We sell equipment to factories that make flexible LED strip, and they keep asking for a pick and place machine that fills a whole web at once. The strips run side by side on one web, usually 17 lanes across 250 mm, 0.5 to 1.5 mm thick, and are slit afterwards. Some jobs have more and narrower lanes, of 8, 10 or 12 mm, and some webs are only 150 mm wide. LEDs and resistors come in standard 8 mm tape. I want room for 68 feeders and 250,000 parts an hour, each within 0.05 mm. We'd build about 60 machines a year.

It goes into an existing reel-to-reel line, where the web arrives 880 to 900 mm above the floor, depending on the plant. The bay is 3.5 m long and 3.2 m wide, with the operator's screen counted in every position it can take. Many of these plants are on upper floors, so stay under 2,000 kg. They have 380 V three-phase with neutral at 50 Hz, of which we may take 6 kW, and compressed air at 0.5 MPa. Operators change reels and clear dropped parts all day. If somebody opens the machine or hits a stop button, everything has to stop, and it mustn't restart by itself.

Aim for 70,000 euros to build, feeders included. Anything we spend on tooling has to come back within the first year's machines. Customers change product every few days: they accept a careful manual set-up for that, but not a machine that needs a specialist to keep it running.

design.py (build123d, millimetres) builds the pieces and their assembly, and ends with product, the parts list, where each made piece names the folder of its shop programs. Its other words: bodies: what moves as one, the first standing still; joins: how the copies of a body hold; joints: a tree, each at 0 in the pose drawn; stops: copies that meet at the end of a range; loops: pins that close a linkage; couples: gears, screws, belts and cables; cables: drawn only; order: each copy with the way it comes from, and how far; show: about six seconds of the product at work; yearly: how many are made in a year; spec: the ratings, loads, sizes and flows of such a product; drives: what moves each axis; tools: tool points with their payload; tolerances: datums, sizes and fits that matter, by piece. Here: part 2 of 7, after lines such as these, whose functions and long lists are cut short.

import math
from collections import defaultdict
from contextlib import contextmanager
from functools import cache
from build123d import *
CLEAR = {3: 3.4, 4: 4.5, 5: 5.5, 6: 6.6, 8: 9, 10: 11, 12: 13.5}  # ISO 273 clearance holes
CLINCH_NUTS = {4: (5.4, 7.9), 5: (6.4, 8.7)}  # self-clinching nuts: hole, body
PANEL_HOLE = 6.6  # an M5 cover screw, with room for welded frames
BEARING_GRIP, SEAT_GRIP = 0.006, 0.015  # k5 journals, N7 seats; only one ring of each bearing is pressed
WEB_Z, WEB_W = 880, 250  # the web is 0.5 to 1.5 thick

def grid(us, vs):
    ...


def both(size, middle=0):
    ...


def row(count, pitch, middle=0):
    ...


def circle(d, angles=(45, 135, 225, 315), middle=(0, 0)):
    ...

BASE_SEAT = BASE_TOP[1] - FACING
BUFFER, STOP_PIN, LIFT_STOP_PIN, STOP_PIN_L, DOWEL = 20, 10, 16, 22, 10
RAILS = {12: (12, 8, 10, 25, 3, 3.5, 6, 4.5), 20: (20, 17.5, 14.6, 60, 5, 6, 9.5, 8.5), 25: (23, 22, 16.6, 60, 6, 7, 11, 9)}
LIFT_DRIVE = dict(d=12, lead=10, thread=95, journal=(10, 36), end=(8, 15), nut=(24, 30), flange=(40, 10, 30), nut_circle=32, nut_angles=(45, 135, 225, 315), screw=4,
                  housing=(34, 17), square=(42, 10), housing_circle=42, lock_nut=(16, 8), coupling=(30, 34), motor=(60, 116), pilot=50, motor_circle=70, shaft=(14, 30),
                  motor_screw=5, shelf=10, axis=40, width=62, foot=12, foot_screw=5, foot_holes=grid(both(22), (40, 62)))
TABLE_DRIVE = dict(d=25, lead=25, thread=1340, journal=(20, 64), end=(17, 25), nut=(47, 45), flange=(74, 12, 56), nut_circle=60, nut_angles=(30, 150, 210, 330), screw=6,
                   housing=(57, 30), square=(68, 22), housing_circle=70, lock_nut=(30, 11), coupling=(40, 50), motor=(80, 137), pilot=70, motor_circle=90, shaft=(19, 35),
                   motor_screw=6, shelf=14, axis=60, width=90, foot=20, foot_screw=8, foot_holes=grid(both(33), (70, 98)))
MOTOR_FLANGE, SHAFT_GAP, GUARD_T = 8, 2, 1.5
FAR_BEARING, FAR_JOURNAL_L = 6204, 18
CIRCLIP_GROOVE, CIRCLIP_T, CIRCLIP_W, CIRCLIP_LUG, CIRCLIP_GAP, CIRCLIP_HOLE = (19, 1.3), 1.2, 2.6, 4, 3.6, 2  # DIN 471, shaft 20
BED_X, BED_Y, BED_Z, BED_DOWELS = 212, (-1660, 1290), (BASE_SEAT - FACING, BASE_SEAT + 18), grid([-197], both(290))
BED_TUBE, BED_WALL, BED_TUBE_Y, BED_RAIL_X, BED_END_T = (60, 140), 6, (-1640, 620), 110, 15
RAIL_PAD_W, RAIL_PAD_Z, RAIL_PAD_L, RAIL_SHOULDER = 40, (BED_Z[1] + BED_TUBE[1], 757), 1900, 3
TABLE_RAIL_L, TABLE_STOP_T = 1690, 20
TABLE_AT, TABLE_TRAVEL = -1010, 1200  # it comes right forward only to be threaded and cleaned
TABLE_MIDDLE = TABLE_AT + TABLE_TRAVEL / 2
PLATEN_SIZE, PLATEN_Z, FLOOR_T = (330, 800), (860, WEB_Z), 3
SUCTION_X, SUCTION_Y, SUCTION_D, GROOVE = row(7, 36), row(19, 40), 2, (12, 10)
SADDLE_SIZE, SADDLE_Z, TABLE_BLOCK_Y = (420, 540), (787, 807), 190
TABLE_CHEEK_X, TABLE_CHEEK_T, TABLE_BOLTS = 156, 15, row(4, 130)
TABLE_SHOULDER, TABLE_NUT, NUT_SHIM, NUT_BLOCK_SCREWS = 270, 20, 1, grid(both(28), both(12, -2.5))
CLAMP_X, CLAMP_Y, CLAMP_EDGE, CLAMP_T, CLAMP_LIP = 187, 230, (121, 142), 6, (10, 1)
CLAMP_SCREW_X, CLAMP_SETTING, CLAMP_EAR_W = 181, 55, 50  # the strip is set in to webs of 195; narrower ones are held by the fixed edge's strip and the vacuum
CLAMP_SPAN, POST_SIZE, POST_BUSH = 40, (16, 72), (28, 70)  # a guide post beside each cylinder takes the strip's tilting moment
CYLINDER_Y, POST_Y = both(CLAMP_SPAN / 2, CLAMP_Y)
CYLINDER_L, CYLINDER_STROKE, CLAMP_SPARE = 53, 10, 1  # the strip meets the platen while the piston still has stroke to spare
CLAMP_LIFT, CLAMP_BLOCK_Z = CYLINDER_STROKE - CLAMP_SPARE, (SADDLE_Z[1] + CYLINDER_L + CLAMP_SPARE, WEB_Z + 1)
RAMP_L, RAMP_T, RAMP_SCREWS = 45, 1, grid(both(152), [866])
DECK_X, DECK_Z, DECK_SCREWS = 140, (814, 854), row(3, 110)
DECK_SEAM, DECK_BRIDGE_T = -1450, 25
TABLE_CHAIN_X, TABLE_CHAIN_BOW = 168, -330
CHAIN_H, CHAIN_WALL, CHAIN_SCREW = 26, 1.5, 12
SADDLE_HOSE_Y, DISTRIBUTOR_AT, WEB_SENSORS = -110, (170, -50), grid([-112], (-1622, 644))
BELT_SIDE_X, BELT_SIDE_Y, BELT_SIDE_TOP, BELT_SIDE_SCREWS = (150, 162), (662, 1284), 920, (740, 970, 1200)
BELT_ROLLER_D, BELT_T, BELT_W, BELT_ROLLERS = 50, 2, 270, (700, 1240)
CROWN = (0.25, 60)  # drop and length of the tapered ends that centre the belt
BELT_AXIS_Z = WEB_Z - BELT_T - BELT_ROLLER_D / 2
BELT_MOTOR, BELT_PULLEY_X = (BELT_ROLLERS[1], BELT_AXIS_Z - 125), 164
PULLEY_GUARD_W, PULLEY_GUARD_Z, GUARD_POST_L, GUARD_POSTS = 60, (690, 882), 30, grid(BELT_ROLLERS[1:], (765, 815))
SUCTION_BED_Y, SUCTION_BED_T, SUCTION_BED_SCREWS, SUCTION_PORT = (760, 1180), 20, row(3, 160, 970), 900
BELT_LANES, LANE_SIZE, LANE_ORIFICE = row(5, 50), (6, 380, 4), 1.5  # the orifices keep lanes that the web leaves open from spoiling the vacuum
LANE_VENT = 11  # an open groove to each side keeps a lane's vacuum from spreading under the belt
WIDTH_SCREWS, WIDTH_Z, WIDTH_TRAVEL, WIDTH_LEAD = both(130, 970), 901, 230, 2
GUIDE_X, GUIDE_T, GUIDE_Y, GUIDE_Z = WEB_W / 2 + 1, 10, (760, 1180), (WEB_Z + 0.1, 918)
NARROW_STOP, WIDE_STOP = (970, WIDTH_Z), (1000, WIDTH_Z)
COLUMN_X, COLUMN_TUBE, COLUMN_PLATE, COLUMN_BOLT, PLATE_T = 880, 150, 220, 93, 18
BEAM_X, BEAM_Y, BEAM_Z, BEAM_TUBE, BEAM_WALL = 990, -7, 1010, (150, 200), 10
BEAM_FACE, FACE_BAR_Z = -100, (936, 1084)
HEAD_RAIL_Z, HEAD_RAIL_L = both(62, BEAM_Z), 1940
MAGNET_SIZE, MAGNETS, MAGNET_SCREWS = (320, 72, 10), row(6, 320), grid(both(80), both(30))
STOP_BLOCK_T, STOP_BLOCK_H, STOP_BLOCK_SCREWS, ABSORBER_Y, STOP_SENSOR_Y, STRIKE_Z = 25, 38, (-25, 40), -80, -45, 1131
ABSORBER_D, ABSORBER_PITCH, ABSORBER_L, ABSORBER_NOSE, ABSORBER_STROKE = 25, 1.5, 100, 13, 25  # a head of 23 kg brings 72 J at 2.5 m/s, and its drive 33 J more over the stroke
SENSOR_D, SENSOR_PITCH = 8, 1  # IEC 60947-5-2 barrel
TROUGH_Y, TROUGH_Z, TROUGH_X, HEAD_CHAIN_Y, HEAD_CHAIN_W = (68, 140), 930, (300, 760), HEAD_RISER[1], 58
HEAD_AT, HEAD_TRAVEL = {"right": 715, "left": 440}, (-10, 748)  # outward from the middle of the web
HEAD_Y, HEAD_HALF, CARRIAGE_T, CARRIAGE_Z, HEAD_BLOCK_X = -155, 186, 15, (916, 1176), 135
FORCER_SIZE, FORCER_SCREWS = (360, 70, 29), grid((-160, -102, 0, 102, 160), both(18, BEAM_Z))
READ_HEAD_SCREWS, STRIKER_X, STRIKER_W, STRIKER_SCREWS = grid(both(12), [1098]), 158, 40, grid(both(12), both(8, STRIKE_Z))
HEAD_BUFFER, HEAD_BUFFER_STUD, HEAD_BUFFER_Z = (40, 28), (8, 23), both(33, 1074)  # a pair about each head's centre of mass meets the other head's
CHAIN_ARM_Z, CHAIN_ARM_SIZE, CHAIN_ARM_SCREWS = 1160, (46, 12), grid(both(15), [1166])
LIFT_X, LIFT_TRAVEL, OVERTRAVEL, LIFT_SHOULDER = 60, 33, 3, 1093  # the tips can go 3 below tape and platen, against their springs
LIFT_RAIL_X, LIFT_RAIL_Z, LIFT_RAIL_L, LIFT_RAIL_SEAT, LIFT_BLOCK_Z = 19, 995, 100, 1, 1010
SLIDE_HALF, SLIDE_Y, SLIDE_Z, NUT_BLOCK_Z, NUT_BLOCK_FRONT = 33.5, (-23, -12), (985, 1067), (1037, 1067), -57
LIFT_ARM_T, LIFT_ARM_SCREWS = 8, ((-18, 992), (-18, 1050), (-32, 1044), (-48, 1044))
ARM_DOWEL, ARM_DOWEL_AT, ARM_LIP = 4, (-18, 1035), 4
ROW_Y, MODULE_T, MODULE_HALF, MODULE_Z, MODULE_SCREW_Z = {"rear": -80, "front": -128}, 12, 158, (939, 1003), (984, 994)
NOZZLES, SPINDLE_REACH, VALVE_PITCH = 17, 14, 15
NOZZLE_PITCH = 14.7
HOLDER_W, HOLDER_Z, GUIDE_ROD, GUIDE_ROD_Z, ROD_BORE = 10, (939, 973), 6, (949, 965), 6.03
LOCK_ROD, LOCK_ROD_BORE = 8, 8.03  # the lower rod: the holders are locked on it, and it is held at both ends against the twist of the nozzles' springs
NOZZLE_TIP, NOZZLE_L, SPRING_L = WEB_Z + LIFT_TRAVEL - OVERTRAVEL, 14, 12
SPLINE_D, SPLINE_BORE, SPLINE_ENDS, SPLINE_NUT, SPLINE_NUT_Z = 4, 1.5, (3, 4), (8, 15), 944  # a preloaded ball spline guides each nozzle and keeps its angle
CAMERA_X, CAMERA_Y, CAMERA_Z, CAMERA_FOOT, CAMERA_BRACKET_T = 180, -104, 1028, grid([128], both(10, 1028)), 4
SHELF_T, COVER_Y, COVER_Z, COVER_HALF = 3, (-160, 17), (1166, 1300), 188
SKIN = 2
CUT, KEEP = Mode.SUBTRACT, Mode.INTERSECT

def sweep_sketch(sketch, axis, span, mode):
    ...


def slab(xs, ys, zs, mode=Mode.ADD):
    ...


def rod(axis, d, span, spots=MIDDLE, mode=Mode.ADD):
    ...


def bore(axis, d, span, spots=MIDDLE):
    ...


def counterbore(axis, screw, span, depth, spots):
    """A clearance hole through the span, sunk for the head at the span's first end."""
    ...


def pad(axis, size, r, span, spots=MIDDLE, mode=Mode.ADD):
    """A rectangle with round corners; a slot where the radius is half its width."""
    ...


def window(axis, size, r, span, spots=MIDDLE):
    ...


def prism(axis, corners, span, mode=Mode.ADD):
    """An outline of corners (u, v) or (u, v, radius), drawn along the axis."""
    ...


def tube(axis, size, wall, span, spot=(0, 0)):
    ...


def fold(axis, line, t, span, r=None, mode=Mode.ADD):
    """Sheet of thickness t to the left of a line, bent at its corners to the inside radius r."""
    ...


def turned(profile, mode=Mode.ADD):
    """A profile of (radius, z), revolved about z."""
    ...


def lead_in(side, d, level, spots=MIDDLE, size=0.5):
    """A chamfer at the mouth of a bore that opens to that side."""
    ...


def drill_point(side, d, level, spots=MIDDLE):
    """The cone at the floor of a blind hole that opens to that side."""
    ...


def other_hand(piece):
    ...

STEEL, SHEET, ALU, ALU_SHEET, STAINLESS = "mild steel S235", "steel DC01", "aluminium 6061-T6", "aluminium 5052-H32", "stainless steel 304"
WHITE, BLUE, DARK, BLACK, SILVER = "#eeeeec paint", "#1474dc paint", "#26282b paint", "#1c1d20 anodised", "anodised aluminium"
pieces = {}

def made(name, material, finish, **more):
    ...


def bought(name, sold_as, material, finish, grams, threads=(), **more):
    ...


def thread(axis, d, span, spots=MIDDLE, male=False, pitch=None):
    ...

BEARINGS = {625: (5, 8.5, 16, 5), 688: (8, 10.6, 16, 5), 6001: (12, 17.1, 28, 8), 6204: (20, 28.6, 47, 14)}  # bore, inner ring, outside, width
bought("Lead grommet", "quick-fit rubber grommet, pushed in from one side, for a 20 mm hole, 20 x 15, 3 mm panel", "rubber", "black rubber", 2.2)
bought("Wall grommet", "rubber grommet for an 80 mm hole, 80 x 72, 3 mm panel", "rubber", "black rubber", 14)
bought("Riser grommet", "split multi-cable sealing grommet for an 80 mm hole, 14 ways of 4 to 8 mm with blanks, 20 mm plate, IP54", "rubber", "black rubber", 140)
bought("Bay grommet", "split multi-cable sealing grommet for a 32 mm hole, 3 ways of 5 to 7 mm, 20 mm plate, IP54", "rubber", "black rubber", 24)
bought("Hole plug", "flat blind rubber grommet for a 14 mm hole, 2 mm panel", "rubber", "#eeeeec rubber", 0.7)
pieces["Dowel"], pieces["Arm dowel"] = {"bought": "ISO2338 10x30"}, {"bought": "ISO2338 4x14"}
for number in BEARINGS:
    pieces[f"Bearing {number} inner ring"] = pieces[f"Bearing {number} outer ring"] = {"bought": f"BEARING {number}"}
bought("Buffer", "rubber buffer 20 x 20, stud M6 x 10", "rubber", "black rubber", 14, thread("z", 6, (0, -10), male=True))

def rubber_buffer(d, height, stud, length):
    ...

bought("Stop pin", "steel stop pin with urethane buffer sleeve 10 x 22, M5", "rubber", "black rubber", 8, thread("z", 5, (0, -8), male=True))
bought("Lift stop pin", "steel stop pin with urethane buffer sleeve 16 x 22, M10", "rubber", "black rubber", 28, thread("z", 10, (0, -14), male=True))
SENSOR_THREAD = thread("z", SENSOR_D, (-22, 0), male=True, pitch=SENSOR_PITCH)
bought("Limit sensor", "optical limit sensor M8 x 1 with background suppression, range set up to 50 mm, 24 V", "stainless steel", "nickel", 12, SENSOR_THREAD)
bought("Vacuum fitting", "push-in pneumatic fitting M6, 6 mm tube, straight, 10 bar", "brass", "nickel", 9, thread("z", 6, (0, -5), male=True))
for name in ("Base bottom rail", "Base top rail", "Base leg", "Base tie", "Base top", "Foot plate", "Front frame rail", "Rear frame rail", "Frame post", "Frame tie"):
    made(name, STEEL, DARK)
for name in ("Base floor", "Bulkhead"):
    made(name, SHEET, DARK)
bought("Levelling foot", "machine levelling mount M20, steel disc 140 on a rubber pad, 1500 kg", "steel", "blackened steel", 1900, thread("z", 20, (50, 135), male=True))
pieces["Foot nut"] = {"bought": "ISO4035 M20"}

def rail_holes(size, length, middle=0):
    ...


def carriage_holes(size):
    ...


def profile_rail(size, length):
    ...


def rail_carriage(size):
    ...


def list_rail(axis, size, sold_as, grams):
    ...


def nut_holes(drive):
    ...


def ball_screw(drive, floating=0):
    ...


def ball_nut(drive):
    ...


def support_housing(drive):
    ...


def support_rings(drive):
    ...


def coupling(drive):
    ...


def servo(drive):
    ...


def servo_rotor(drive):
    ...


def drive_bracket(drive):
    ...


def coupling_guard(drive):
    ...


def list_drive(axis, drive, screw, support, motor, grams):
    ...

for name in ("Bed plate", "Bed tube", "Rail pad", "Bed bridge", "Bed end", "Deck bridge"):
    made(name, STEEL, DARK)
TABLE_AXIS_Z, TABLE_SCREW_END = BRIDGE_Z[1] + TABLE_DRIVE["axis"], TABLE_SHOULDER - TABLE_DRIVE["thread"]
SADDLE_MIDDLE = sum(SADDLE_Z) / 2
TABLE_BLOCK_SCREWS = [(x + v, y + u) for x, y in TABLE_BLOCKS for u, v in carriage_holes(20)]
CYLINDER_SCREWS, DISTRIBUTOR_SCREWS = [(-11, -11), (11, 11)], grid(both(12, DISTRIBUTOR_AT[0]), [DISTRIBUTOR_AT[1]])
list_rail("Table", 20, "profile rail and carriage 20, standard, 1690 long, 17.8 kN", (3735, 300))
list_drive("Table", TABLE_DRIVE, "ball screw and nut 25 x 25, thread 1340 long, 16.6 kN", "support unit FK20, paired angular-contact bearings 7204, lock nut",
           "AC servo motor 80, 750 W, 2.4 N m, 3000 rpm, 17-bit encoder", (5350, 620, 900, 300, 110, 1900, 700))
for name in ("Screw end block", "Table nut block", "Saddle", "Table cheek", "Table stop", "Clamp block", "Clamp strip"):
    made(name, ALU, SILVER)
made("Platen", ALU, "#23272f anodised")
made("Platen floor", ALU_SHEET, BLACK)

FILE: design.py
for name in ("Deck", "Entry deck", "Platen ramp", "Nut shim"):
    made(name, STAINLESS, "stainless steel")


@cache
def make_table_rail():
    return profile_rail(20, TABLE_RAIL_L)


@cache
def make_table_rail_carriage():
    return rail_carriage(20)


def make_table_ball_screw():
    (d, w), top = CIRCLIP_GROOVE, -TABLE_DRIVE["thread"] - BEARINGS[FAR_BEARING][3]
    with BuildPart() as p:
        add(ball_screw(TABLE_DRIVE, FAR_JOURNAL_L))
        chamfer(p.edges().filter_by(GeomType.CIRCLE).sort_by(Axis.Z)[0], 0.5)
        turned([(d / 2, top - w), (d, top - w), (d, top), (d / 2, top)], CUT)
    return p.part


bought("Shaft circlip", "shaft circlip DIN 471 20 x 1.2, groove 19 x 1.3", "spring steel", "blackened spring steel", 1.3, flexible=True)


def make_shaft_circlip():  # keeps the far bearing on its journal
    r, across = CIRCLIP_GROOVE[0] / 2, (CIRCLIP_GAP + CIRCLIP_LUG) / 2
    with BuildPart() as p:
        with BuildSketch() as flat:
            with Locations((0, 0.2 * CIRCLIP_W)):
                Circle(r + 0.8 * CIRCLIP_W)
            with Locations(*grid(both(across), [-0.6 * r])):
                Rectangle(CIRCLIP_LUG, r + CIRCLIP_LUG, align=(Align.CENTER, Align.MAX))
            Circle(r + CIRCLIP_LUG, mode=KEEP)
            Circle(r, mode=CUT)
            Rectangle(CIRCLIP_GAP, 2 * r, align=(Align.CENTER, Align.MAX), mode=CUT)
            fillet(flat.vertices(), 0.15 * CIRCLIP_W)
        extrude(flat.sketch, amount=CIRCLIP_T)
        bore("z", CIRCLIP_HOLE, (0, CIRCLIP_T), grid(both(across), [-math.sqrt((r + CIRCLIP_LUG - CIRCLIP_HOLE) ** 2 - across ** 2)]))
    return p.part


def make_table_ball_nut():
    return ball_nut(TABLE_DRIVE)


def make_table_bearing_housing():
    return support_housing(TABLE_DRIVE)


def make_table_bearing_rings():
    return support_rings(TABLE_DRIVE)


def make_table_coupling():
    return coupling(TABLE_DRIVE)


def make_table_servo():
    return servo(TABLE_DRIVE)


def make_table_servo_rotor():
    return servo_rotor(TABLE_DRIVE)


def make_table_drive_bracket():
    return drive_bracket(TABLE_DRIVE)


def make_table_coupling_guard():
    return coupling_guard(TABLE_DRIVE)


def make_screw_end_block():
    foot, (_, _, seat, width) = -TABLE_DRIVE["axis"], BEARINGS[FAR_BEARING]
    with BuildPart() as p:
        prism("y", [(-62, foot), (62, foot), (62, foot + 20), (34, foot + 20, 6), (34, 34, 10), (-34, 34, 10), (-34, foot + 20, 6), (-62, foot + 20)], (-20, 0))
        bore("y", 40, (-20, 0))
        bore("y", seat, (-width - 1, 0))  # the outer ring floats
        lead_in("+y", seat, 0)
        bore("z", CLEAR[8], (foot, foot + 20), grid(both(50), [-10]))
    return p.part


def make_table_nut_block():
    span, axis = (TABLE_NUT - TABLE_DRIVE["nut"][1], TABLE_NUT), [(0, TABLE_AXIS_Z)]
    with BuildPart() as p:
        slab(both(40), span, (TABLE_AXIS_Z - 34, SADDLE_Z[0] - NUT_SHIM))
        bore("y", TABLE_DRIVE["nut"][0], span, axis)
        lead_in("+y", TABLE_DRIVE["nut"][0], TABLE_NUT, axis)
        bore("y", 6, (TABLE_NUT - 18, TABLE_NUT), [(u, TABLE_AXIS_Z + v) for u, v in nut_holes(TABLE_DRIVE)])
        bore("z", 8, (SADDLE_Z[0] - 22, SADDLE_Z[0]), NUT_BLOCK_SCREWS)
    return p.part


@cache
def make_nut_shim():  # its thickness is chosen at assembly, to bring the nut in line with the screw
    with BuildPart() as p:
        pad("z", (80, TABLE_DRIVE["nut"][1]), 2, (-NUT_SHIM, 0), [(0, TABLE_NUT - TABLE_DRIVE["nut"][1] / 2)])
        bore("z", CLEAR[8], (-NUT_SHIM, 0), NUT_BLOCK_SCREWS)
    return p.part


@cache
def make_table_stop():
    half, zs = TABLE_STOP_T / 2, (RAIL_PAD_Z[1], RAIL_PAD_Z[1] + 50)
    with BuildPart() as p:
        slab(both(BED_RAIL_X + 15), both(half), zs)
        bore("z", CLEAR[8], zs, grid(both(BED_RAIL_X), [0]))
        bore("y", 6, both(half), grid(both(70), [SADDLE_MIDDLE]))
        bore("y", SENSOR_D, both(half), [(0, SADDLE_MIDDLE)])  # fine thread
        window("y", (100, 48), 8, both(half), [(0, zs[0])])  # over the motor
    return p.part


def make_saddle():
    with BuildPart() as p:
        pad("z", SADDLE_SIZE, 10, SADDLE_Z)
        window("z", (150, 150), 20, SADDLE_Z, grid([0], both(125)))
        bore("z", CLEAR[5], SADDLE_Z, TABLE_BLOCK_SCREWS)
        counterbore("z", 5, SADDLE_Z, 5.5, [(x + u, y + v) for x, y in grid(both(CLAMP_X), both(CYLINDER_Y)) for u, v in CYLINDER_SCREWS])
        bore("z", POST_BUSH[0], SADDLE_Z, grid(both(CLAMP_X), both(POST_Y)))  # bored
        lead_in("-z", POST_BUSH[0], SADDLE_Z[0], grid(both(CLAMP_X), both(POST_Y)))
        bore("z", CLEAR[8], SADDLE_Z, NUT_BLOCK_SCREWS)
        bore("z", 6, SADDLE_Z, grid(both(TABLE_CHEEK_X), TABLE_BOLTS))
        bore("z", 5, SADDLE_Z, grid(both(CHAIN_SCREW, TABLE_CHAIN_X), [0]) + DISTRIBUTOR_SCREWS)
        window("z", (30, 50), 15, SADDLE_Z, grid(both(CLAMP_X), [SADDLE_HOSE_Y]))
    return p.part


@cache
def make_table_cheek():
    zs = (SADDLE_Z[1], PLATEN_Z[0] - FLOOR_T)
    with BuildPart() as p:
        slab(both(TABLE_CHEEK_T / 2), both(TABLE_BOLTS[-1] + 15), zs)
        bore("z", CLEAR[6], zs, grid([0], TABLE_BOLTS))
    return p.part


PLATEN_PORT = (-20, PLATEN_Z[0] + 6)


def make_platen():
    grooves = (PLATEN_Z[0], PLATEN_Z[0] + GROOVE[1])
    with BuildPart() as p:
        pad("z", PLATEN_SIZE, 6, PLATEN_Z)
        window("z", (GROOVE[0], 2 * SUCTION_Y[-1] + 20), GROOVE[0], grooves, grid(SUCTION_X, [0]))
        window("z", (290, GROOVE[0]), GROOVE[0], grooves, [(0, PLATEN_PORT[0])])
        bore("z", SUCTION_D, PLATEN_Z, grid(SUCTION_X, SUCTION_Y))  # those beside a narrow web are taped over
        counterbore("z", 6, PLATEN_Z[::-1], 7, grid(both(TABLE_CHEEK_X), TABLE_BOLTS))
        bore("x", 6, (140, PLATEN_SIZE[0] / 2), [PLATEN_PORT])
        for s in (-1, 1):
            bore("y", 4, (s * PLATEN_SIZE[1] / 2, s * (PLATEN_SIZE[1] / 2 - 12)), RAMP_SCREWS)
    return p.part


def make_platen_floor():
    with BuildPart() as p:
        pad("z", PLATEN_SIZE, 6, (-FLOOR_T, 0))
        bore("z", CLEAR[6], (-FLOOR_T, 0), grid(both(TABLE_CHEEK_X), TABLE_BOLTS))
    return p.part


@cache
def make_platen_ramp():  # lifts the web from the deck onto the platen, and lets it down again
    with BuildPart() as p:
        foot, crest, tip = (0, PLATEN_Z[0]), Vector(0, WEB_Z + RAMP_T), Vector(-RAMP_L, DECK_Z[1] + 1.3 * RAMP_T)
        fingers = [(1, (a + 8, b - 8)) for a, b in zip(DECK_SCREWS, DECK_SCREWS[1:])]  # they pass between the deck's screws
        for share, span in ((0.2, both(PLATEN_SIZE[0] / 2 - 6)), (0.6, both(DECK_X - 4)), *fingers):
            fold("x", [foot, tuple(crest)[:2], tuple(crest + (tip - crest) * share)[:2]], RAMP_T, span)
        bore("y", CLEAR[4], (-RAMP_T, 0), RAMP_SCREWS)
    return p.part


BED_ENDS = (BED_TUBE_Y[0] - BED_END_T / 2, BED_TUBE_Y[1] + BED_END_T / 2)
SEAM_SCREWS = both(DECK_BRIDGE_T / 4, DECK_SEAM)


def make_deck_bridge():
    top = DECK_Z[1] - SKIN
    with BuildPart() as p:
        slab(both(DECK_X - 8), both(DECK_BRIDGE_T / 2, DECK_SEAM), (RAIL_PAD_Z[0], top))
        window("y", (190, 50), 25, both(DECK_BRIDGE_T / 2, DECK_SEAM), [(0, (RAIL_PAD_Z[0] + top) / 2)])
        bore("z", 5, (top - 14, top), grid(DECK_SCREWS, SEAM_SCREWS))
    return p.part


def deck(end):
    """The cover from the seam to the bed's front (0) or rear (1) end."""
    (low, top), s = DECK_Z, 2 * end - 1
    with BuildPart() as p:
        fold("y", [(DECK_X, low), (DECK_X, top), (-DECK_X, top), (-DECK_X, low)], SKIN, (DECK_SEAM + s * 0.25, BED_TUBE_Y[end] + s * BED_END_T))
        if end:  # a tongue leads the web's end onto the belt
            fold("x", [(BELT_ROLLERS[0] - 28, top + 11), (BELT_ROLLERS[0] - 44, top), (BED_TUBE_Y[1], top)], SKIN, both(DECK_X - 8))
        bore("z", PANEL_HOLE, (top - SKIN, top), grid(DECK_SCREWS, (BED_ENDS[end], SEAM_SCREWS[end])))
        bore("z", 8.4, (top - SKIN, top), [WEB_SENSORS[end]])
    return p.part


def make_entry_deck():
    return deck(0)


def make_deck():
    return deck(1)


bought("Web sensor", "diffuse optical sensor M8 x 1 with a flat head, range 50 mm, 24 V", "stainless steel", "nickel", 9, SENSOR_THREAD)
pieces["Sensor nut"] = {"bought": "ISO4035 M8x1"}


@cache
def make_web_sensor():
    with BuildPart() as p:
        turned([(0, -26), (2.5, -26), (2.5, -22), (SENSOR_D / 2, -22), (SENSOR_D / 2, 0), (6.5, 0), (3, 1), (0, 1)])
    return p.part


@cache
def make_sensor_nut():
    return panel_nut(SENSOR_D, 13, 4)


bought("Air distributor", "push-in air distributor block, two circuits, 6 mm in, four of 4 mm out", "aluminium", "aluminium", 55)


def make_air_distributor():
    span = (SADDLE_Z[0] - 20, SADDLE_Z[0])
    with BuildPart() as p:
        pad("z", (44, 36), 3, span, [DISTRIBUTOR_AT])
        bore("z", CLEAR[5], span, DISTRIBUTOR_SCREWS)
    return p.part


CYLINDER = "short-stroke pneumatic cylinder, double-acting, bore 20, stroke 10"
bought("Clamp cylinder", CYLINDER, "aluminium", "aluminium", 130, thread("z", 5, (0, 12), grid(both(11), both(11))))
bought("Clamp piston rod", CYLINDER, "stainless steel", "stainless steel", 23, thread("z", 6, (CYLINDER_L, CYLINDER_L - 12)))


@cache
def make_clamp_cylinder():
    with BuildPart() as p:
        pad("z", (35.5, 35.5), 4, (0, CYLINDER_L - 6))
        bore("z", 20, (10, 22 + CYLINDER_STROKE))
        bore("z", 10.1, (10, CYLINDER_L))
        bore("z", 5, (0, CYLINDER_L), grid(both(11), both(11)))
        bore("y", 5, (-18, -13), grid([0], (6, 41)))  # air ports
    return p.part


@cache
def make_clamp_piston_rod():
    with BuildPart() as p:
        rod("z", 19.9, (10, 22))
        rod("z", 10, (22, CYLINDER_L))
        bore("z", 6, (CYLINDER_L - 12, CYLINDER_L))
    return p.part


bought("Guide post", "hardened ground shaft 16 g6 x 72, one end tapped M6", "hardened shaft steel", "ground steel", 110, thread("z", 6, (0, -14)))
bought("Guide bush", "linear ball bush LM16LUU, long, 16 x 28 x 70, static moment 19 N m", "bearing steel", "ground steel", 145)


@cache
def make_guide_post():
    with BuildPart() as p:
        rod("z", POST_SIZE[0] - 0.02, (-POST_SIZE[1], 0))
        chamfer(p.edges().filter_by(GeomType.CIRCLE), 0.5)
        bore("z", 6, (-14, 0))
    return p.part


@cache
def make_guide_bush():
    with BuildPart() as p:
        rod("z", POST_BUSH[0] - 0.03, (0, POST_BUSH[1]))
        chamfer(p.edges().filter_by(GeomType.CIRCLE), 0.5)
        bore("z", POST_SIZE[0] + 0.01, (0, POST_BUSH[1]))
    return p.part


@cache
def make_clamp_block():  # joins piston rod and guide post, and carries an ear of the strip
    with BuildPart() as p:
        slab(both(14, CLAMP_X), both(CLAMP_SPAN / 2 + 10), CLAMP_BLOCK_Z)
        counterbore("z", 6, CLAMP_BLOCK_Z[::-1], 10, grid([CLAMP_X], both(CLAMP_SPAN / 2)))
        bore("z", 6, CLAMP_BLOCK_Z, [(CLAMP_SCREW_X, 0)])
    return p.part


@cache
def make_clamp_strip():
    (x0, x1), half, w, end = CLAMP_EDGE, PLATEN_SIZE[1] / 2 - 30, CLAMP_EAR_W / 2, CLAMP_SCREW_X + CLAMP_SETTING + 9
    ears = [c for y in both(CLAMP_Y) for c in ((x1, y - w, 7), (end, y - w, 8), (end, y + w, 8), (x1, y + w, 7))]
    with BuildPart() as p:
        prism("z", [(x0, -half, 8), (x1, -half, 3), *ears, (x1, half, 3), (x0, half, 8)], (0, CLAMP_T))
        slab((x0, x0 + CLAMP_LIP[0]), both(half), (CLAMP_LIP[1], CLAMP_T), CUT)  # a low lip, so that the nozzles can work right up to it
        slab((x1 - 4, end), both(half), (0, CLAMP_BLOCK_Z[1] - WEB_Z), CUT)  # the ears stay clear of the platen
        window("z", (CLAMP_SETTING + CLEAR[6], CLEAR[6]), CLEAR[6], (0, CLAMP_T), grid([CLAMP_SCREW_X + CLAMP_SETTING / 2], both(CLAMP_Y)))
    return p.part


def drag_chain(w, lower, upper, rise):
    """A one-piece band chain along x with its bow at the origin: the lower and upper runs reach back to their end brackets' screws."""
    h, tab = CHAIN_H, 10
    with BuildPart() as p:
        for wall, mode in ((0, Mode.ADD), (CHAIN_WALL, CUT)):
            with BuildSketch() as runs:
                with Locations((0, rise / 2)):
                    Circle(rise / 2 - wall)
                    Circle(rise / 2 - h + wall, mode=CUT)
                    Rectangle(rise, rise, align=(Align.MAX, Align.CENTER), mode=CUT)
                for length, z in ((lower, h / 2), (upper, rise - h / 2)):
                    with Locations((0, z)):
                        Rectangle(length - tab, h - 2 * wall, align=(Align.MAX, Align.CENTER))
            sweep_sketch(runs.sketch, "y", both(w / 2 - wall), mode)
        for length, z, foot in ((lower, h / 2, (0, 3)), (upper, rise - h / 2, (rise - 3, rise))):
            with Locations(*[(-x, 0, z + math.copysign(CHAIN_WALL, rise / 2 - z)) for x in range(15, int(length) - 25, 24)]):  # gaps that let the band bend
                Box(8, w, h, mode=CUT)
            slab((-length - tab, tab - length), both(w / 2), foot)
            bore("z", CLEAR[5], foot, grid([-length], both(CHAIN_SCREW)))
    return p.part


bought("Table drag chain", "one-piece band drag chain 23 x 41, end brackets with strain relief, 1040 long", "pp", "black plastic", 190, flexible=True)


def make_table_drag_chain():
    return drag_chain(44, TABLE_CHAIN_BOW - TABLE_MIDDLE, TABLE_CHAIN_BOW - TABLE_AT, SADDLE_Z[0] - BED_Z[1])


# ---------------------------------------------------------------- Belt conveyor and width guide
for name in ("Right belt side", "Left belt side", "Drive roller", "Idle roller", "Suction bed", "Fixed guide", "Moving guide"):
    made(name, ALU, SILVER)
for name in ("Suction bed floor", "Pulley guard"):
    made(name, ALU_SHEET, BLACK)
BELT_AXES, WIDTH_AXES = grid(BELT_ROLLERS, [BELT_AXIS_Z]), grid(WIDTH_SCREWS, [WIDTH_Z])
SUCTION_BED_Z = (WEB_Z - BELT_T - SUCTION_BED_T, WEB_Z - BELT_T)
SUCTION_BED_HOLES, SUCTION_PORT_AT = grid(SUCTION_BED_SCREWS, [SUCTION_BED_Z[0] + 8]), (SUCTION_PORT, SUCTION_BED_Z[0] + 6)
GUIDE_SCREWS = grid(both(185, sum(GUIDE_Y) / 2), [WIDTH_Z])
BELT_MOTOR_SCREWS, WIDTH_MOTOR_SCREWS, WIDTH_NUT_SCREWS = grid(both(23.57), both(23.57)), grid(both(15.5), both(15.5)), grid([0], both(8))  # NEMA 23, NEMA 17
WIDTH_NUT_FLANGE, WIDTH_NUT_BARREL = 3.5, (-10, 5)
BELT_ROLLER_STEPS = (BELT_W / 2 + 8, 16, BELT_SIDE_X[0], BEARINGS[6001][0])


ROLLER_SEAT, WIDTH_SEAT = BEARINGS[6001][2], BEARINGS[625][2] - SEAT_GRIP  # the rollers' outer rings slide in H7 seats, so that the side comes off for a new belt


def belt_side():
    (x0, x1), (y0, y1) = BELT_SIDE_X, BELT_SIDE_Y
    with BuildPart() as p:
        prism("x", [(y0, BED_Z[1]), (y1, BED_Z[1]), (y1, BELT_SIDE_TOP, 10), (y0, BELT_SIDE_TOP, 10)], BELT_SIDE_X)
        window("x", (400, 160), 25, BELT_SIDE_X, [(930, 735)])
        bore("x", 24.5, BELT_SIDE_X, BELT_AXES)
        bore("x", ROLLER_SEAT, (x0, x0 + BEARINGS[6001][3] + 0.3), BELT_AXES)
        lead_in("-x", ROLLER_SEAT, x0, BELT_AXES)
        bore("x", 13, BELT_SIDE_X, WIDTH_AXES)
        bore("x", WIDTH_SEAT, (x0, x0 + BEARINGS[625][3] + 0.1), WIDTH_AXES)
        lead_in("-x", WIDTH_SEAT, x0, WIDTH_AXES, 0.3)
        bore("x", CLEAR[6], BELT_SIDE_X, SUCTION_BED_HOLES)
        bore("z", 6, (BED_Z[1], BED_Z[1] + 20), grid([(x0 + x1) / 2], BELT_SIDE_SCREWS))
    return p.part


def make_right_belt_side():
    with BuildPart() as p:
        add(belt_side())
        for (y, z), pilot, screw, holes in ((BELT_MOTOR, 39, 5, BELT_MOTOR_SCREWS), (WIDTH_AXES[0], 22.5, CLEAR[3], WIDTH_MOTOR_SCREWS)):
            bore("x", pilot, BELT_SIDE_X, [(y, z)])  # with room to draw the belt taut
            bore("x", screw, BELT_SIDE_X, [(y + u, z + v) for u, v in holes])
        bore("x", 17, BELT_SIDE_X, [SUCTION_PORT_AT])
        bore("x", 13, (BELT_SIDE_X[0], GUIDE_X + GUIDE_T + STOP_PIN_L), [WIDE_STOP])
        bore("x", 5, BELT_SIDE_X, GUARD_POSTS)
    return p.part


def make_left_belt_side():
    with BuildPart() as p:
        add(other_hand(belt_side()))
        bore("x", CLEAR[6], [-x for x in BELT_SIDE_X], GUIDE_SCREWS)
    return p.part


def belt_roller(reach):
    end = BELT_SIDE_X[0] + BEARINGS[6001][3] + 1
    with BuildPart() as p:
        roller(BELT_ROLLER_D, *BELT_ROLLER_STEPS, (end, reach or end), CROWN)
    return p.part


def make_drive_roller():
    return belt_roller(BELT_PULLEY_X + 22)


def make_idle_roller():
    return belt_roller(None)


def make_suction_bed():
    half, (low, top), middle = BELT_SIDE_X[0], SUCTION_BED_Z, sum(SUCTION_BED_Y) / 2
    with BuildPart() as p:
        slab(both(half), SUCTION_BED_Y, SUCTION_BED_Z)
        window("z", LANE_SIZE[:2], LANE_SIZE[0], (top - LANE_SIZE[2], top), grid(BELT_LANES, [middle]))
        window("z", (LANE_SIZE[0], 2 * LANE_SIZE[1]), LANE_SIZE[0], (top - LANE_SIZE[2] / 2, top), [(x + u, middle) for x in BELT_LANES for u in both(LANE_VENT)])
        window("z", (262, GROOVE[0]), GROOVE[0], (low, low + GROOVE[1]), [(0, SUCTION_PORT)])
        bore("z", LANE_ORIFICE, SUCTION_BED_Z, grid(BELT_LANES, [SUCTION_PORT]))
        bore("x", 6, (125, half), [SUCTION_PORT_AT])
        for s in (-1, 1):
            bore("x", 6, (s * half, s * (half - 18)), SUCTION_BED_HOLES)
    return p.part


def make_suction_bed_floor():
    with BuildPart() as p:
        pad("z", (286, 36), 4, (-FLOOR_T, 0))
    return p.part


def make_pulley_guard():
    half, (low, top), face = PULLEY_GUARD_W / 2, PULLEY_GUARD_Z, GUARD_POST_L + GUARD_T
    with BuildPart() as p:
        fold("z", [(1, -half), (face, -half), (face, half), (1, half)], GUARD_T, (low, top - 2 * GUARD_T))
        fold("y", [(face, low), (face, top), (1, top)], GUARD_T, both(half - 2 * GUARD_T))
        bore("x", CLEAR[5], (GUARD_POST_L, face), [(0, z) for _, z in GUARD_POSTS])
    return p.part


bought("Guard post", "hexagon standoff M5 x 30, male and female", "steel", "zinc steel", 12, thread("z", 5, (0, -8), male=True) + thread("z", 5, (GUARD_POST_L, GUARD_POST_L - 10)))


@cache
def make_guard_post():
    return standoff(5, 8, GUARD_POST_L, 8, 10)


def loop(distance, d, t, width):
    """An endless belt along y round two wheels of diameter d, which turn about x."""
    pad("x", (distance + d + 2 * t, d + 2 * t), d + t, both(width / 2))
    window("x", (distance + d, d), d, both(width / 2))


bought("Conveyor belt", "endless perforated antistatic urethane belt 270 x 2, elastic, with a low-friction fabric underside for slider beds", "rubber", "#20302a rubber", 780, flexible=True)
bought("Transport timing belt", "timing belt round-tooth 5M, 5 mm pitch, 9 wide, endless, 350 long", "rubber", "black rubber", 11, flexible=True)
bought("Width timing belt", "timing belt GT2, 6 wide, endless, 560 long", "rubber", "black rubber", 5, flexible=True)
TRANSPORT_PULLEY, WIDTH_PULLEY = (30.7, 26, 11), (12.2, 16, 7)  # over the teeth, hub, between the flanges
PULLEY_SCREWS = (("x", -1), ("y", 1))


def make_conveyor_belt():
    with BuildPart() as p:
        loop(BELT_ROLLERS[1] - BELT_ROLLERS[0], BELT_ROLLER_D, BELT_T, BELT_W)
        bore("z", LANE_SIZE[0], both(BELT_ROLLER_D), grid(BELT_LANES, row(27, 20)))
    return p.part


def make_transport_timing_belt():
    with BuildPart() as p:
        loop(BELT_AXIS_Z - BELT_MOTOR[1], TRANSPORT_PULLEY[0], 1.7, 9)
    return p.part


def make_width_timing_belt():
    with BuildPart() as p:
        loop(WIDTH_SCREWS[1] - WIDTH_SCREWS[0], WIDTH_PULLEY[0], 0.8, 6)
    return p.part


def timing_pulley(sizes, shaft):
    d, hub, width = sizes
    with BuildPart() as p:
        rod("z", d, (9, 9 + width))
        bore("z", d / 10, (9, 9 + width), circle(0.98 * d, range(9, 360, 18)))
        rod("z", hub, (0, 8))
        for z in (8, 9 + width):
            rod("z", d + 4, (z, z + 1))
        bore("z", shaft, (0, 10 + width))
        for axis, s in PULLEY_SCREWS:
            bore(axis, 4, (0, s * hub / 2), [(0, 4)])
    return p.part


for name, sold_as, hub, shaft, grams in (("Motor pulley", "5M", 26, 8, 32), ("Roller pulley", "5M", 26, 12, 29), ("Width pulley", "GT2", 16, 5, 6)):
    bought(name, f"timing pulley {sold_as}, 20 teeth, bore {shaft}", "aluminium", "aluminium", grams, [t for axis, s in PULLEY_SCREWS for t in thread(axis, 4, (s * hub / 2, s * shaft / 2), [(0, 4)])])


def make_motor_pulley():
    return timing_pulley(TRANSPORT_PULLEY, 8)


def make_roller_pulley():
    return timing_pulley(TRANSPORT_PULLEY, 12)


@cache
def make_width_pulley():
    return timing_pulley(WIDTH_PULLEY, 5)


TRANSPORT_MOTOR, WIDTH_MOTOR = "NEMA stepper motor 23, 56 x 112, shaft 8 x 32, 3 N m, 4 A, with encoder", "lead screw stepper motor 17 x 40 with encoder, 0.42 N m, Tr8 x 2, 340 long"
WIDTH_SCREW = "lead screw and nut Tr8 x 2, 300 long, ends turned to 5"
bought("Transport motor", TRANSPORT_MOTOR, "laminated steel", "black paint", 1300)
bought("Transport motor rotor", TRANSPORT_MOTOR, "steel", "ground steel", 400)
bought("Width motor", WIDTH_MOTOR, "laminated steel", "black paint", 274, thread("z", 3, (0, -4.5), WIDTH_MOTOR_SCREWS))
bought("Width motor screw", WIDTH_MOTOR, STAINLESS, "bright steel", 130)
bought("Width motor nut", WIDTH_MOTOR, "pom", "black plastic", 3)  # both nuts run dry: no grease above the strip
bought("Width lead screw", WIDTH_SCREW, STAINLESS, "bright steel", 110)
bought("Width lead nut", WIDTH_SCREW, "pom", "black plastic", 3)


def make_transport_motor():
    with BuildPart() as p:
        pad("z", (56.4, 56.4), 4, (-112, 0))
        bore("z", 13, (-112, -5), BELT_MOTOR_SCREWS)
        rod("z", 38.1, (0, 1.6))
        rod("z", 40, (-128, -112))  # encoder
        bore("z", 8.1, (-106, 2))
        bore("z", 31, (-96, -12))
        bore("z", CLEAR[5], (-5, 0), BELT_MOTOR_SCREWS)
    return p.part


def make_transport_motor_rotor():
    with BuildPart() as p:
        rod("z", 8, (-105, 32))
        rod("z", 30, (-95.9, -12.1))
    return p.part


def make_width_motor():
    with BuildPart() as p:
        pad("z", (42.3, 42.3), 5, (-40, 0))
        rod("z", 22, (0, 2))
        bore("z", 8.1, (-36, 2))
        bore("z", 23, (-30, -8))
        bore("z", 3, (-4.5, 0), WIDTH_MOTOR_SCREWS)
    return p.part


def make_width_motor_screw():
    face = BELT_SIDE_X[1]
    with BuildPart() as p:
        rod("x", 8, (-BELT_SIDE_X[0], face + 35))
        rod("x", 22, (face + 8.1, face + 29.9))
        rod("x", 5, (-BELT_PULLEY_X - 17, 0))
    return p.part


def make_width_lead_screw():
    with BuildPart() as p:
        rod("x", 8, both(BELT_SIDE_X[0]))
        rod("x", 5, (-BELT_PULLEY_X - 17, BELT_SIDE_X[0] + 6))
    return p.part


@cache
def make_width_lead_nut():
    with BuildPart() as p:
        rod("z", 22, (0, WIDTH_NUT_FLANGE))
        rod("z", 10.2, WIDTH_NUT_BARREL)
        bore("z", 8.1, WIDTH_NUT_BARREL)
        bore("z", 3.5, (0, WIDTH_NUT_FLANGE), WIDTH_NUT_SCREWS + [spot[::-1] for spot in WIDTH_NUT_SCREWS])
    return p.part


def make_width_motor_nut():
    return make_width_lead_nut()


def make_fixed_guide():
    x0, x1, (y0, y1) = -BELT_SIDE_X[0], -GUIDE_X, GUIDE_Y
    with BuildPart() as p:
        prism("z", [(x0, y0), (x1 - 4, y0), (x1, y0 + 15), (x1, y1), (x0, y1)], GUIDE_Z)
        bore("x", 11, (x0, x1), WIDTH_AXES)
        bore("x", 6, (x0, x1), GUIDE_SCREWS)
        bore("x", 5, (x1 - 14, x1), [NARROW_STOP])
    return p.part


def make_moving_guide():
    x0, x1, (y0, y1) = GUIDE_X, GUIDE_X + GUIDE_T, GUIDE_Y
    with BuildPart() as p:
        prism("z", [(x0 + 4, y0), (x1, y0), (x1, y1), (x0, y1), (x0, y0 + 15)], GUIDE_Z)
        bore("x", 10.4, (x0, x1), WIDTH_AXES)
        bore("x", 3, (x0, x1), [(y + v, z) for y, z in WIDTH_AXES for _, v in WIDTH_NUT_SCREWS])
        bore("x", 5, (x0, x1), [WIDE_STOP])
    return p.part


# ---------------------------------------------------------------- Columns and beam
for name in ("Column", "Column plate", "Beam pad", "Beam", "Beam face"):
    made(name, STEEL, DARK)
COLUMN_BOLTS, COLUMN_DOWELS = grid(both(COLUMN_BOLT), both(COLUMN_BOLT)), grid([0], both(COLUMN_BOLT))
BEAM_BOTTOM, BEAM_TOP = both(BEAM_TUBE[1] / 2, BEAM_Z)
BEAM_FRONT, BEAM_BACK = both(BEAM_TUBE[0] / 2, BEAM_Y)

STOP_BLOCKS = [x + STRIKER_X + s * (STRIKER_W / 2 + ABSORBER_STROKE + ABSORBER_NOSE + STOP_BLOCK_T / 2) for x, s in zip(HEAD_TRAVEL, (-1, 1))]
TROUGH_SCREWS, CHAIN_ANCHOR = grid(both(200), [TROUGH_Z + 62]), 372
TROUGH_NUTS = grid(both(sum(TROUGH_X) / 2 - CHAIN_ANCHOR), both(CHAIN_SCREW, HEAD_CHAIN_Y))


@cache
def make_column():
    with BuildPart() as p:
        tube("z", (COLUMN_TUBE, COLUMN_TUBE), BEAM_WALL, (BASE_SEAT + PLATE_T, BEAM_BOTTOM - 2 * PLATE_T))
    return p.part


def column_plate(bolt_hole):
    with BuildPart() as p:
        pad("z", (COLUMN_PLATE, COLUMN_PLATE), 8, (0, PLATE_T))
        bore("z", 40, (0, PLATE_T))  # vent
        bore("z", bolt_hole, (0, PLATE_T), COLUMN_BOLTS)
        bore("z", DOWEL, (0, PLATE_T), COLUMN_DOWELS)  # reamed
    return p.part


@cache
def make_column_plate():
    return column_plate(CLEAR[12])


@cache
def make_beam_pad():
    return column_plate(12)


def make_beam():
    with BuildPart() as p:
        tube("x", BEAM_TUBE, BEAM_WALL, both(BEAM_X), (BEAM_Y, BEAM_Z))
        for s in (-1, 1):
            bore("z", 10, (BEAM_TOP - BEAM_WALL, BEAM_TOP), grid([s * x for x in STOP_BLOCKS], STOP_BLOCK_SCREWS))
            bore("y", 5, (BEAM_BACK - BEAM_WALL, BEAM_BACK), [(s * sum(TROUGH_X) / 2 + u, z) for u, z in TROUGH_SCREWS])
    return p.part


def make_beam_face():
    span = (BEAM_FACE, BEAM_FRONT)
    with BuildPart() as p:
        slab(both(BEAM_X - 10), span, FACE_BAR_Z)
        for z, s in zip(HEAD_RAIL_Z, (1, -1)):  # the rails' reference edges
            slab(both(BEAM_X - 10), (BEAM_FACE - RAIL_SHOULDER, BEAM_FACE), (z + s * RAILS[25][0] / 2, z + s * 20))
        bore("y", 6, span, grid(rail_holes(25, HEAD_RAIL_L), HEAD_RAIL_Z))
        bore("y", 5, span, [(x + u, BEAM_Z + v) for x in MAGNETS for u, v in MAGNET_SCREWS])
    return p.part


list_rail("Head", 25, "profile rail and carriage 25, standard, 1940 long, 26.5 kN", (6230, 510))
LINEAR_MOTOR, SCALE = "iron-core linear servo motor, forcer 360 x 70, 550 N at 6 A, peak 1300 N", "optical linear encoder, 1 micron, tape scale 1700 long"
bought("Magnet track", LINEAR_MOTOR, "steel", "black paint", 1650)
bought("Linear motor forcer", LINEAR_MOTOR, "laminated steel", "black paint", 4100, thread("y", 5, (CARRIAGE_T, CARRIAGE_T + 10), FORCER_SCREWS))
bought("Encoder scale", SCALE, "stainless steel", "gold", 25)
bought("Encoder read head", SCALE, "zinc", "grey paint", 60, thread("y", 4, (CARRIAGE_T, CARRIAGE_T + 8), READ_HEAD_SCREWS))


@cache
def make_head_rail():
    return profile_rail(25, HEAD_RAIL_L)


@cache
def make_head_rail_carriage():
    return rail_carriage(25)


@cache
def make_magnet_track():
    length, width, t = MAGNET_SIZE
    with BuildPart() as p:
        slab(both(length / 2 - 0.25), both(width / 2), (0, t))
        counterbore("z", 5, (t, 0), 5.5, MAGNET_SCREWS)
    return p.part


@cache
def make_linear_motor_forcer():
    length, width, t = FORCER_SIZE
    with BuildPart() as p:
        pad("y", (length, width), 4, (CARRIAGE_T, CARRIAGE_T + t), [(0, BEAM_Z)])
        bore("y", 5, (CARRIAGE_T, CARRIAGE_T + 10), FORCER_SCREWS)
    return p.part


def make_encoder_scale():
    with BuildPart() as p:
        slab(both(850), both(4), (0, 0.5))
    return p.part


@cache
def make_encoder_read_head():
    low = FACE_BAR_Z[1] + 1.5
    with BuildPart() as p:
        pad("y", (36, 20), 2, (CARRIAGE_T, BEAM_FRONT - HEAD_Y - 3), [(0, low + 10)])
        bore("y", 4, (CARRIAGE_T, CARRIAGE_T + 8), READ_HEAD_SCREWS)
    return p.part


for name in ("Striker", "Chain arm", "Carriage plate", "Lift slide", "Lift nut block", "Rear lift arm", "Front lift arm", "Module plate"):
    made(name, ALU, BLACK)
for name in ("Chain trough", "Camera bracket", "Head shelf", "Head cover"):
    made(name, ALU_SHEET, BLACK)


@cache
def make_stop_block():
    half, zs = STOP_BLOCK_T / 2, (BEAM_TOP, BEAM_TOP + STOP_BLOCK_H)
    with BuildPart() as p:
        slab(both(half), (ABSORBER_Y - 21, STOP_BLOCK_SCREWS[1] + 13), zs)
        bore("z", CLEAR[10], zs, grid([0], STOP_BLOCK_SCREWS))
        bore("x", ABSORBER_D, both(half), [(ABSORBER_Y, STRIKE_Z)])  # fine thread
        bore("x", SENSOR_D, both(half), [(STOP_SENSOR_Y, STRIKE_Z)])  # fine thread
    return p.part


made("Stop block", ALU, BLACK, threads=thread("x", ABSORBER_D, both(STOP_BLOCK_T / 2), [(ABSORBER_Y, STRIKE_Z)], pitch=ABSORBER_PITCH))
ABSORBER_BODY = (ABSORBER_NOSE - ABSORBER_L, ABSORBER_NOSE)
bought("Shock absorber", "hydraulic shock absorber M25 x 1.5, stroke 25, self-compensating, 136 J, with positive stop", "steel", "blackened steel", 300,
       thread("z", ABSORBER_D, ABSORBER_BODY, male=True, pitch=ABSORBER_PITCH))
bought("Absorber nut", "steel lock nut M25 x 1.5, 30 across flats", "steel", "blackened steel", 18, thread("z", ABSORBER_D, (0, 8), pitch=ABSORBER_PITCH))


@cache
def make_shock_absorber():
    with BuildPart() as p:
        rod("z", ABSORBER_D, ABSORBER_BODY)
        rod("z", 8, (ABSORBER_NOSE, ABSORBER_NOSE + ABSORBER_STROKE))
    return p.part


@cache
def make_absorber_nut():
    return panel_nut(ABSORBER_D, 30, 8)


@cache
def make_chain_trough():
    (y0, y1), z = TROUGH_Y, TROUGH_Z
    with BuildPart() as p:
        fold("x", [(y0, z + 74), (y0, z), (y1, z), (y1, z + 30)], SHELF_T, both((TROUGH_X[1] - TROUGH_X[0]) / 2))
        bore("y", PANEL_HOLE, (y0, y0 + SHELF_T), TROUGH_SCREWS)
        bore("z", CLINCH_NUTS[5][0], (z, z + SHELF_T), TROUGH_NUTS)
    return p.part


HEAD_CHAIN_RISE = CHAIN_ARM_Z - TROUGH_Z - SHELF_T
HEAD_CHAIN_BOW = {hand: (x + HEAD_TRAVEL[1]) / 2 + 50 for hand, x in HEAD_AT.items()}
for hand in ("Right", "Left"):
    bought(f"{hand} head drag chain", "one-piece band drag chain 23 x 55, end brackets with strain relief, 800 long", "pp", "black plastic", 180, flexible=True)


def make_right_head_drag_chain():
    return drag_chain(HEAD_CHAIN_W, HEAD_CHAIN_BOW["right"] - CHAIN_ANCHOR, HEAD_CHAIN_BOW["right"] - HEAD_AT["right"], HEAD_CHAIN_RISE)


def make_left_head_drag_chain():
    return drag_chain(HEAD_CHAIN_W, HEAD_CHAIN_BOW["left"] - CHAIN_ANCHOR, HEAD_CHAIN_BOW["left"] - HEAD_AT["left"], HEAD_CHAIN_RISE)


# ---------------------------------------------------------------- Heads
HEAD_BLOCKS = grid(both(HEAD_BLOCK_X), HEAD_RAIL_Z)
HEAD_BLOCK_SCREWS = [(x + u, z + v) for x, z in HEAD_BLOCKS for u, v in carriage_holes(25)]
LIFT_RAIL_SCREWS = grid(both(LIFT_RAIL_X), rail_holes(12, LIFT_RAIL_L, LIFT_RAIL_Z))
LIFT_BLOCK_SCREWS = [(x + v, LIFT_BLOCK_Z + u) for x in both(LIFT_RAIL_X) for u, v in carriage_holes(12)]
LIFT_STOPS = grid([0], (SLIDE_Z[0] - LIFT_TRAVEL - LIFT_STOP_PIN / 2, SLIDE_Z[1] + LIFT_STOP_PIN / 2))
LIFT_BRACKET_SCREWS = [(x, LIFT_SHOULDER + z) for x, z in LIFT_DRIVE["foot_holes"]]
LIFT_AXIS = (0, -LIFT_DRIVE["axis"])
LIFT_NUT_SCREWS = [(u, LIFT_AXIS[1] + v) for u, v in nut_holes(LIFT_DRIVE)]
LIFT_ARM_X = SLIDE_HALF + LIFT_ARM_T / 2
ARM_DOWEL_FITS = (ARM_DOWEL - 0.01, ARM_DOWEL + 0.02)  # tight in the slide, sliding in the arm
NOZZLE_X, VALVE_X = row(NOZZLES, NOZZLE_PITCH), row(NOZZLES, VALVE_PITCH)
SHELF_SCREWS, BUMP_AT = grid((-160, -110, 110, 160), [CARRIAGE_T / 2 - 2]), grid([CARRIAGE_T / 2], HEAD_BUFFER_Z)
SHELF_Z = (CARRIAGE_Z[1], CARRIAGE_Z[1] + SHELF_T)


@cache
def make_carriage_plate():
    span = (0, CARRIAGE_T)
    with BuildPart() as p:
        pad("y", (2 * HEAD_HALF, CARRIAGE_Z[1] - CARRIAGE_Z[0]), 6, span, [(0, sum(CARRIAGE_Z) / 2)])
        counterbore("y", 6, span, 6.5, HEAD_BLOCK_SCREWS + CHAIN_ARM_SCREWS + [(x + u, z) for x in both(STRIKER_X) for u, z in STRIKER_SCREWS])
        counterbore("y", 5, span, 6.5, FORCER_SCREWS)
        bore("y", CLEAR[4], span, READ_HEAD_SCREWS)
        bore("y", 5, span, [(s * x, z) for x, z in CAMERA_FOOT for s in (-1, 1)])
        for x in both(LIFT_X):
            window("y", (RAILS[12][0] + 1, LIFT_RAIL_L + 10), 4.5, (0, LIFT_RAIL_SEAT), grid(both(LIFT_RAIL_X - 0.5, x), [LIFT_RAIL_Z]))  # each rail lies against its seat's outer wall
            bore("y", 3, span, [(x + u, z) for u, z in LIFT_RAIL_SCREWS])
            bore("y", 5, span, [(x + u, z) for u, z in LIFT_BRACKET_SCREWS])
            bore("y", 10, span, [(x + u, z) for u, z in LIFT_STOPS])
        bore("z", 4, (CARRIAGE_Z[1] - 12, CARRIAGE_Z[1]), SHELF_SCREWS)
        for s in (-1, 1):
            bore("x", HEAD_BUFFER_STUD[0], (s * HEAD_HALF, s * (HEAD_HALF - HEAD_BUFFER_STUD[1] - 5)), BUMP_AT)
    return p.part


bought("Head buffer", "rubber buffer 40 x 28, stud M8 x 23", "rubber", "black rubber", 70, thread("z", HEAD_BUFFER_STUD[0], (0, -HEAD_BUFFER_STUD[1]), male=True))


@cache
def make_head_buffer():
    return rubber_buffer(*HEAD_BUFFER, *HEAD_BUFFER_STUD)


@cache
def make_striker():
    with BuildPart() as p:
        slab(both(STRIKER_W / 2), (CARRIAGE_T, STOP_SENSOR_Y + 8 - HEAD_Y), both(15, STRIKE_Z))
        bore("y", 6, (CARRIAGE_T, CARRIAGE_T + 17), STRIKER_SCREWS)
    return p.part


@cache
def make_chain_arm():
    reach, zs = HEAD_CHAIN_Y - HEAD_Y, (CHAIN_ARM_Z, CHAIN_ARM_Z + CHAIN_ARM_SIZE[1])
    with BuildPart() as p:
        slab(both(CHAIN_ARM_SIZE[0] / 2), (CARRIAGE_T, reach + 25), zs)
        bore("y", 6, (CARRIAGE_T, CARRIAGE_T + 17), CHAIN_ARM_SCREWS)
        bore("z", 5, zs, grid([0], both(CHAIN_SCREW, reach)))
    return p.part


list_rail("Lift", 12, "profile rail and carriage miniature 12, long, 100 long, 3.72 kN", (65, 54))
list_drive("Lift", LIFT_DRIVE, "ball screw and nut 12 x 10, thread 95 long, 3.8 kN", "support unit FK10, paired angular-contact bearings 7000, lock nut",
           "AC servo motor 60, 200 W, 0.64 N m, 3000 rpm, 17-bit encoder, holding brake 1.3 N m", (110, 137, 180, 40, 45, 1000, 300))


@cache
def make_lift_rail():
    return profile_rail(12, LIFT_RAIL_L)


@cache
def make_lift_rail_carriage():
    return rail_carriage(12)


@cache
def make_lift_ball_screw():
    return ball_screw(LIFT_DRIVE)


@cache
def make_lift_ball_nut():
    return ball_nut(LIFT_DRIVE)


@cache
def make_lift_bearing_housing():
    return support_housing(LIFT_DRIVE)


@cache
def make_lift_bearing_rings():
    return support_rings(LIFT_DRIVE)


@cache
def make_lift_coupling():
    return coupling(LIFT_DRIVE)


@cache
def make_lift_servo():
    return servo(LIFT_DRIVE)


@cache
def make_lift_servo_rotor():
    return servo_rotor(LIFT_DRIVE)


@cache
def make_lift_drive_bracket():
    return drive_bracket(LIFT_DRIVE)


@cache
def make_lift_coupling_guard():
    return coupling_guard(LIFT_DRIVE)


@cache
def make_lift_slide():
    with BuildPart() as p:
        slab(both(SLIDE_HALF), SLIDE_Y, SLIDE_Z)
        counterbore("y", 3, SLIDE_Y, 4, LIFT_BLOCK_SCREWS)
        for s in (-1, 1):
            bore("x", 4, (s * SLIDE_HALF, s * (SLIDE_HALF - 12)), LIFT_ARM_SCREWS[:2])
            bore("x", ARM_DOWEL_FITS[0], (s * SLIDE_HALF, s * (SLIDE_HALF - 10)), [ARM_DOWEL_AT])  # reamed
            drill_point("+x" if s > 0 else "-x", ARM_DOWEL_FITS[0], s * (SLIDE_HALF - 10), [ARM_DOWEL_AT])
    return p.part


@cache
def make_lift_nut_block():
    top = NUT_BLOCK_Z[1]
    with BuildPart() as p:
        slab(both(SLIDE_HALF), (NUT_BLOCK_FRONT, SLIDE_Y[0] - 0.5), NUT_BLOCK_Z)
        bore("z", LIFT_DRIVE["nut"][0], NUT_BLOCK_Z, [LIFT_AXIS])
        lead_in("+z", LIFT_DRIVE["nut"][0], top, [LIFT_AXIS])
        bore("z", 4, (top - 14, top), LIFT_NUT_SCREWS)
        for s in (-1, 1):
            bore("x", 4, (s * SLIDE_HALF, s * (SLIDE_HALF - 12)), LIFT_ARM_SCREWS[2:])
    return p.part


def module_back(which):
    return ROW_Y[which] + SPINDLE_REACH + MODULE_T / 2


def arm_lip(front):
    """A step, with a relief in its corner, that the module plate's top edge butts on: it sets the nozzle row level."""
    top = MODULE_Z[1]
    return [(front - ARM_LIP, top), (front + 3, top, 1.6), (front + 3, top - 3.5, 1.6), (front, top - 3.5)]


def lift_arm(outline, which):
    with BuildPart() as p:
        prism("x", outline, both(LIFT_ARM_T / 2))
        bore("x", CLEAR[4], both(LIFT_ARM_T / 2), LIFT_ARM_SCREWS)
        bore("x", ARM_DOWEL_FITS[1], both(LIFT_ARM_T / 2), [ARM_DOWEL_AT])  # reamed
        bore("y", 4, (module_back(which), module_back(which) + 12), grid([0], MODULE_SCREW_Z))
    return p.part


@cache
def make_rear_lift_arm():
    back, front, low = SLIDE_Y[1] + 1, module_back("rear"), MODULE_SCREW_Z[0] - 7
    return lift_arm([(front, low), (back, low, 3), (back, SLIDE_Z[1], 3), (front - ARM_LIP, SLIDE_Z[1], 3), *arm_lip(front)], "rear")


@cache
def make_front_lift_arm():  # reaches over the rear module, whichever of the two is down
    back, front, low, under = SLIDE_Y[1] + 1, module_back("front"), MODULE_SCREW_Z[0] - 7, MODULE_Z[1] + LIFT_TRAVEL + 5
    throat = module_back("rear") + 8
    return lift_arm([(front, low), (front + 18, low, 3), (front + 18, under, 6), (throat, under, 6), (throat, low, 3), (back, low, 3),
                     (back, SLIDE_Z[1], 3), (front - ARM_LIP, SLIDE_Z[1], 25), *arm_lip(front)], "front")


MODULE_SCREWS = grid([x + u for x in both(LIFT_X) for u in both(LIFT_ARM_X)], MODULE_SCREW_Z)
ROD_LOCK_X = MODULE_HALF - 5


@cache
def make_module_plate():
    span, (low, top), leg, lintel = both(MODULE_T / 2), MODULE_Z, MODULE_HALF - 10, HOLDER_Z[1] + 4
    with BuildPart() as p:
        prism("y", [(-MODULE_HALF, low), (-leg, low), (-leg, lintel, 4.5), (leg, lintel, 4.5), (leg, low), (MODULE_HALF, low), (MODULE_HALF, top, 5), (-MODULE_HALF, top, 5)], span)
        counterbore("y", 4, span, 4.5, MODULE_SCREWS)
        for d, z in zip((LOCK_ROD, GUIDE_ROD), GUIDE_ROD_Z):
            bore("x", d, both(MODULE_HALF), [(0, z)])  # reamed
        bore("z", 4, (low, GUIDE_ROD_Z[0]), grid(both(ROD_LOCK_X), [0]))
        bore("y", 3, (span[0], 0), [(-ROD_LOCK_X, GUIDE_ROD_Z[1])])
    return p.part


made("Pitch scale", STAINLESS, "stainless steel")
SCALE_T, SCALE_W, TICK_FOOT = 1, 7, -2.5
TICKS = [(x, 3 if x % 10 else 5) for x in row(59, 5)]  # place, length


@cache
def make_pitch_scale():
    with BuildPart() as p:
        pad("z", (300, SCALE_W), 1, (0, SCALE_T))
        for length in (3, 5):
            with Locations(*[(x, TICK_FOOT + length / 2, SCALE_T) for x, tick in TICKS if tick == length]):
                Box(0.15, length, 0.6, mode=CUT)
    return p.part


bought("Guide rod", "hardened ground shaft 6 f8 x 316", "hardened shaft steel", "ground steel", 70)
bought("Lock rod", "hardened ground shaft 8 f8 x 316", "hardened shaft steel", "ground steel", 124)


def holder_rod(d):
    with BuildPart() as p:
        rod("x", d - 0.02, both(MODULE_HALF))
        chamfer(p.edges().filter_by(GeomType.CIRCLE), 0.5)
    return p.part


@cache
def make_guide_rod():
    return holder_rod(GUIDE_ROD)


@cache
def make_lock_rod():
    return holder_rod(LOCK_ROD)


made("Nozzle holder", ALU, "#77736c anodised")
SEAT_D, SEAT_Z, SEAT_TAP, NOZZLE_BORE = 7, (NOZZLE_L, SPLINE_NUT_Z - SPRING_L - NOZZLE_TIP), 6, 4
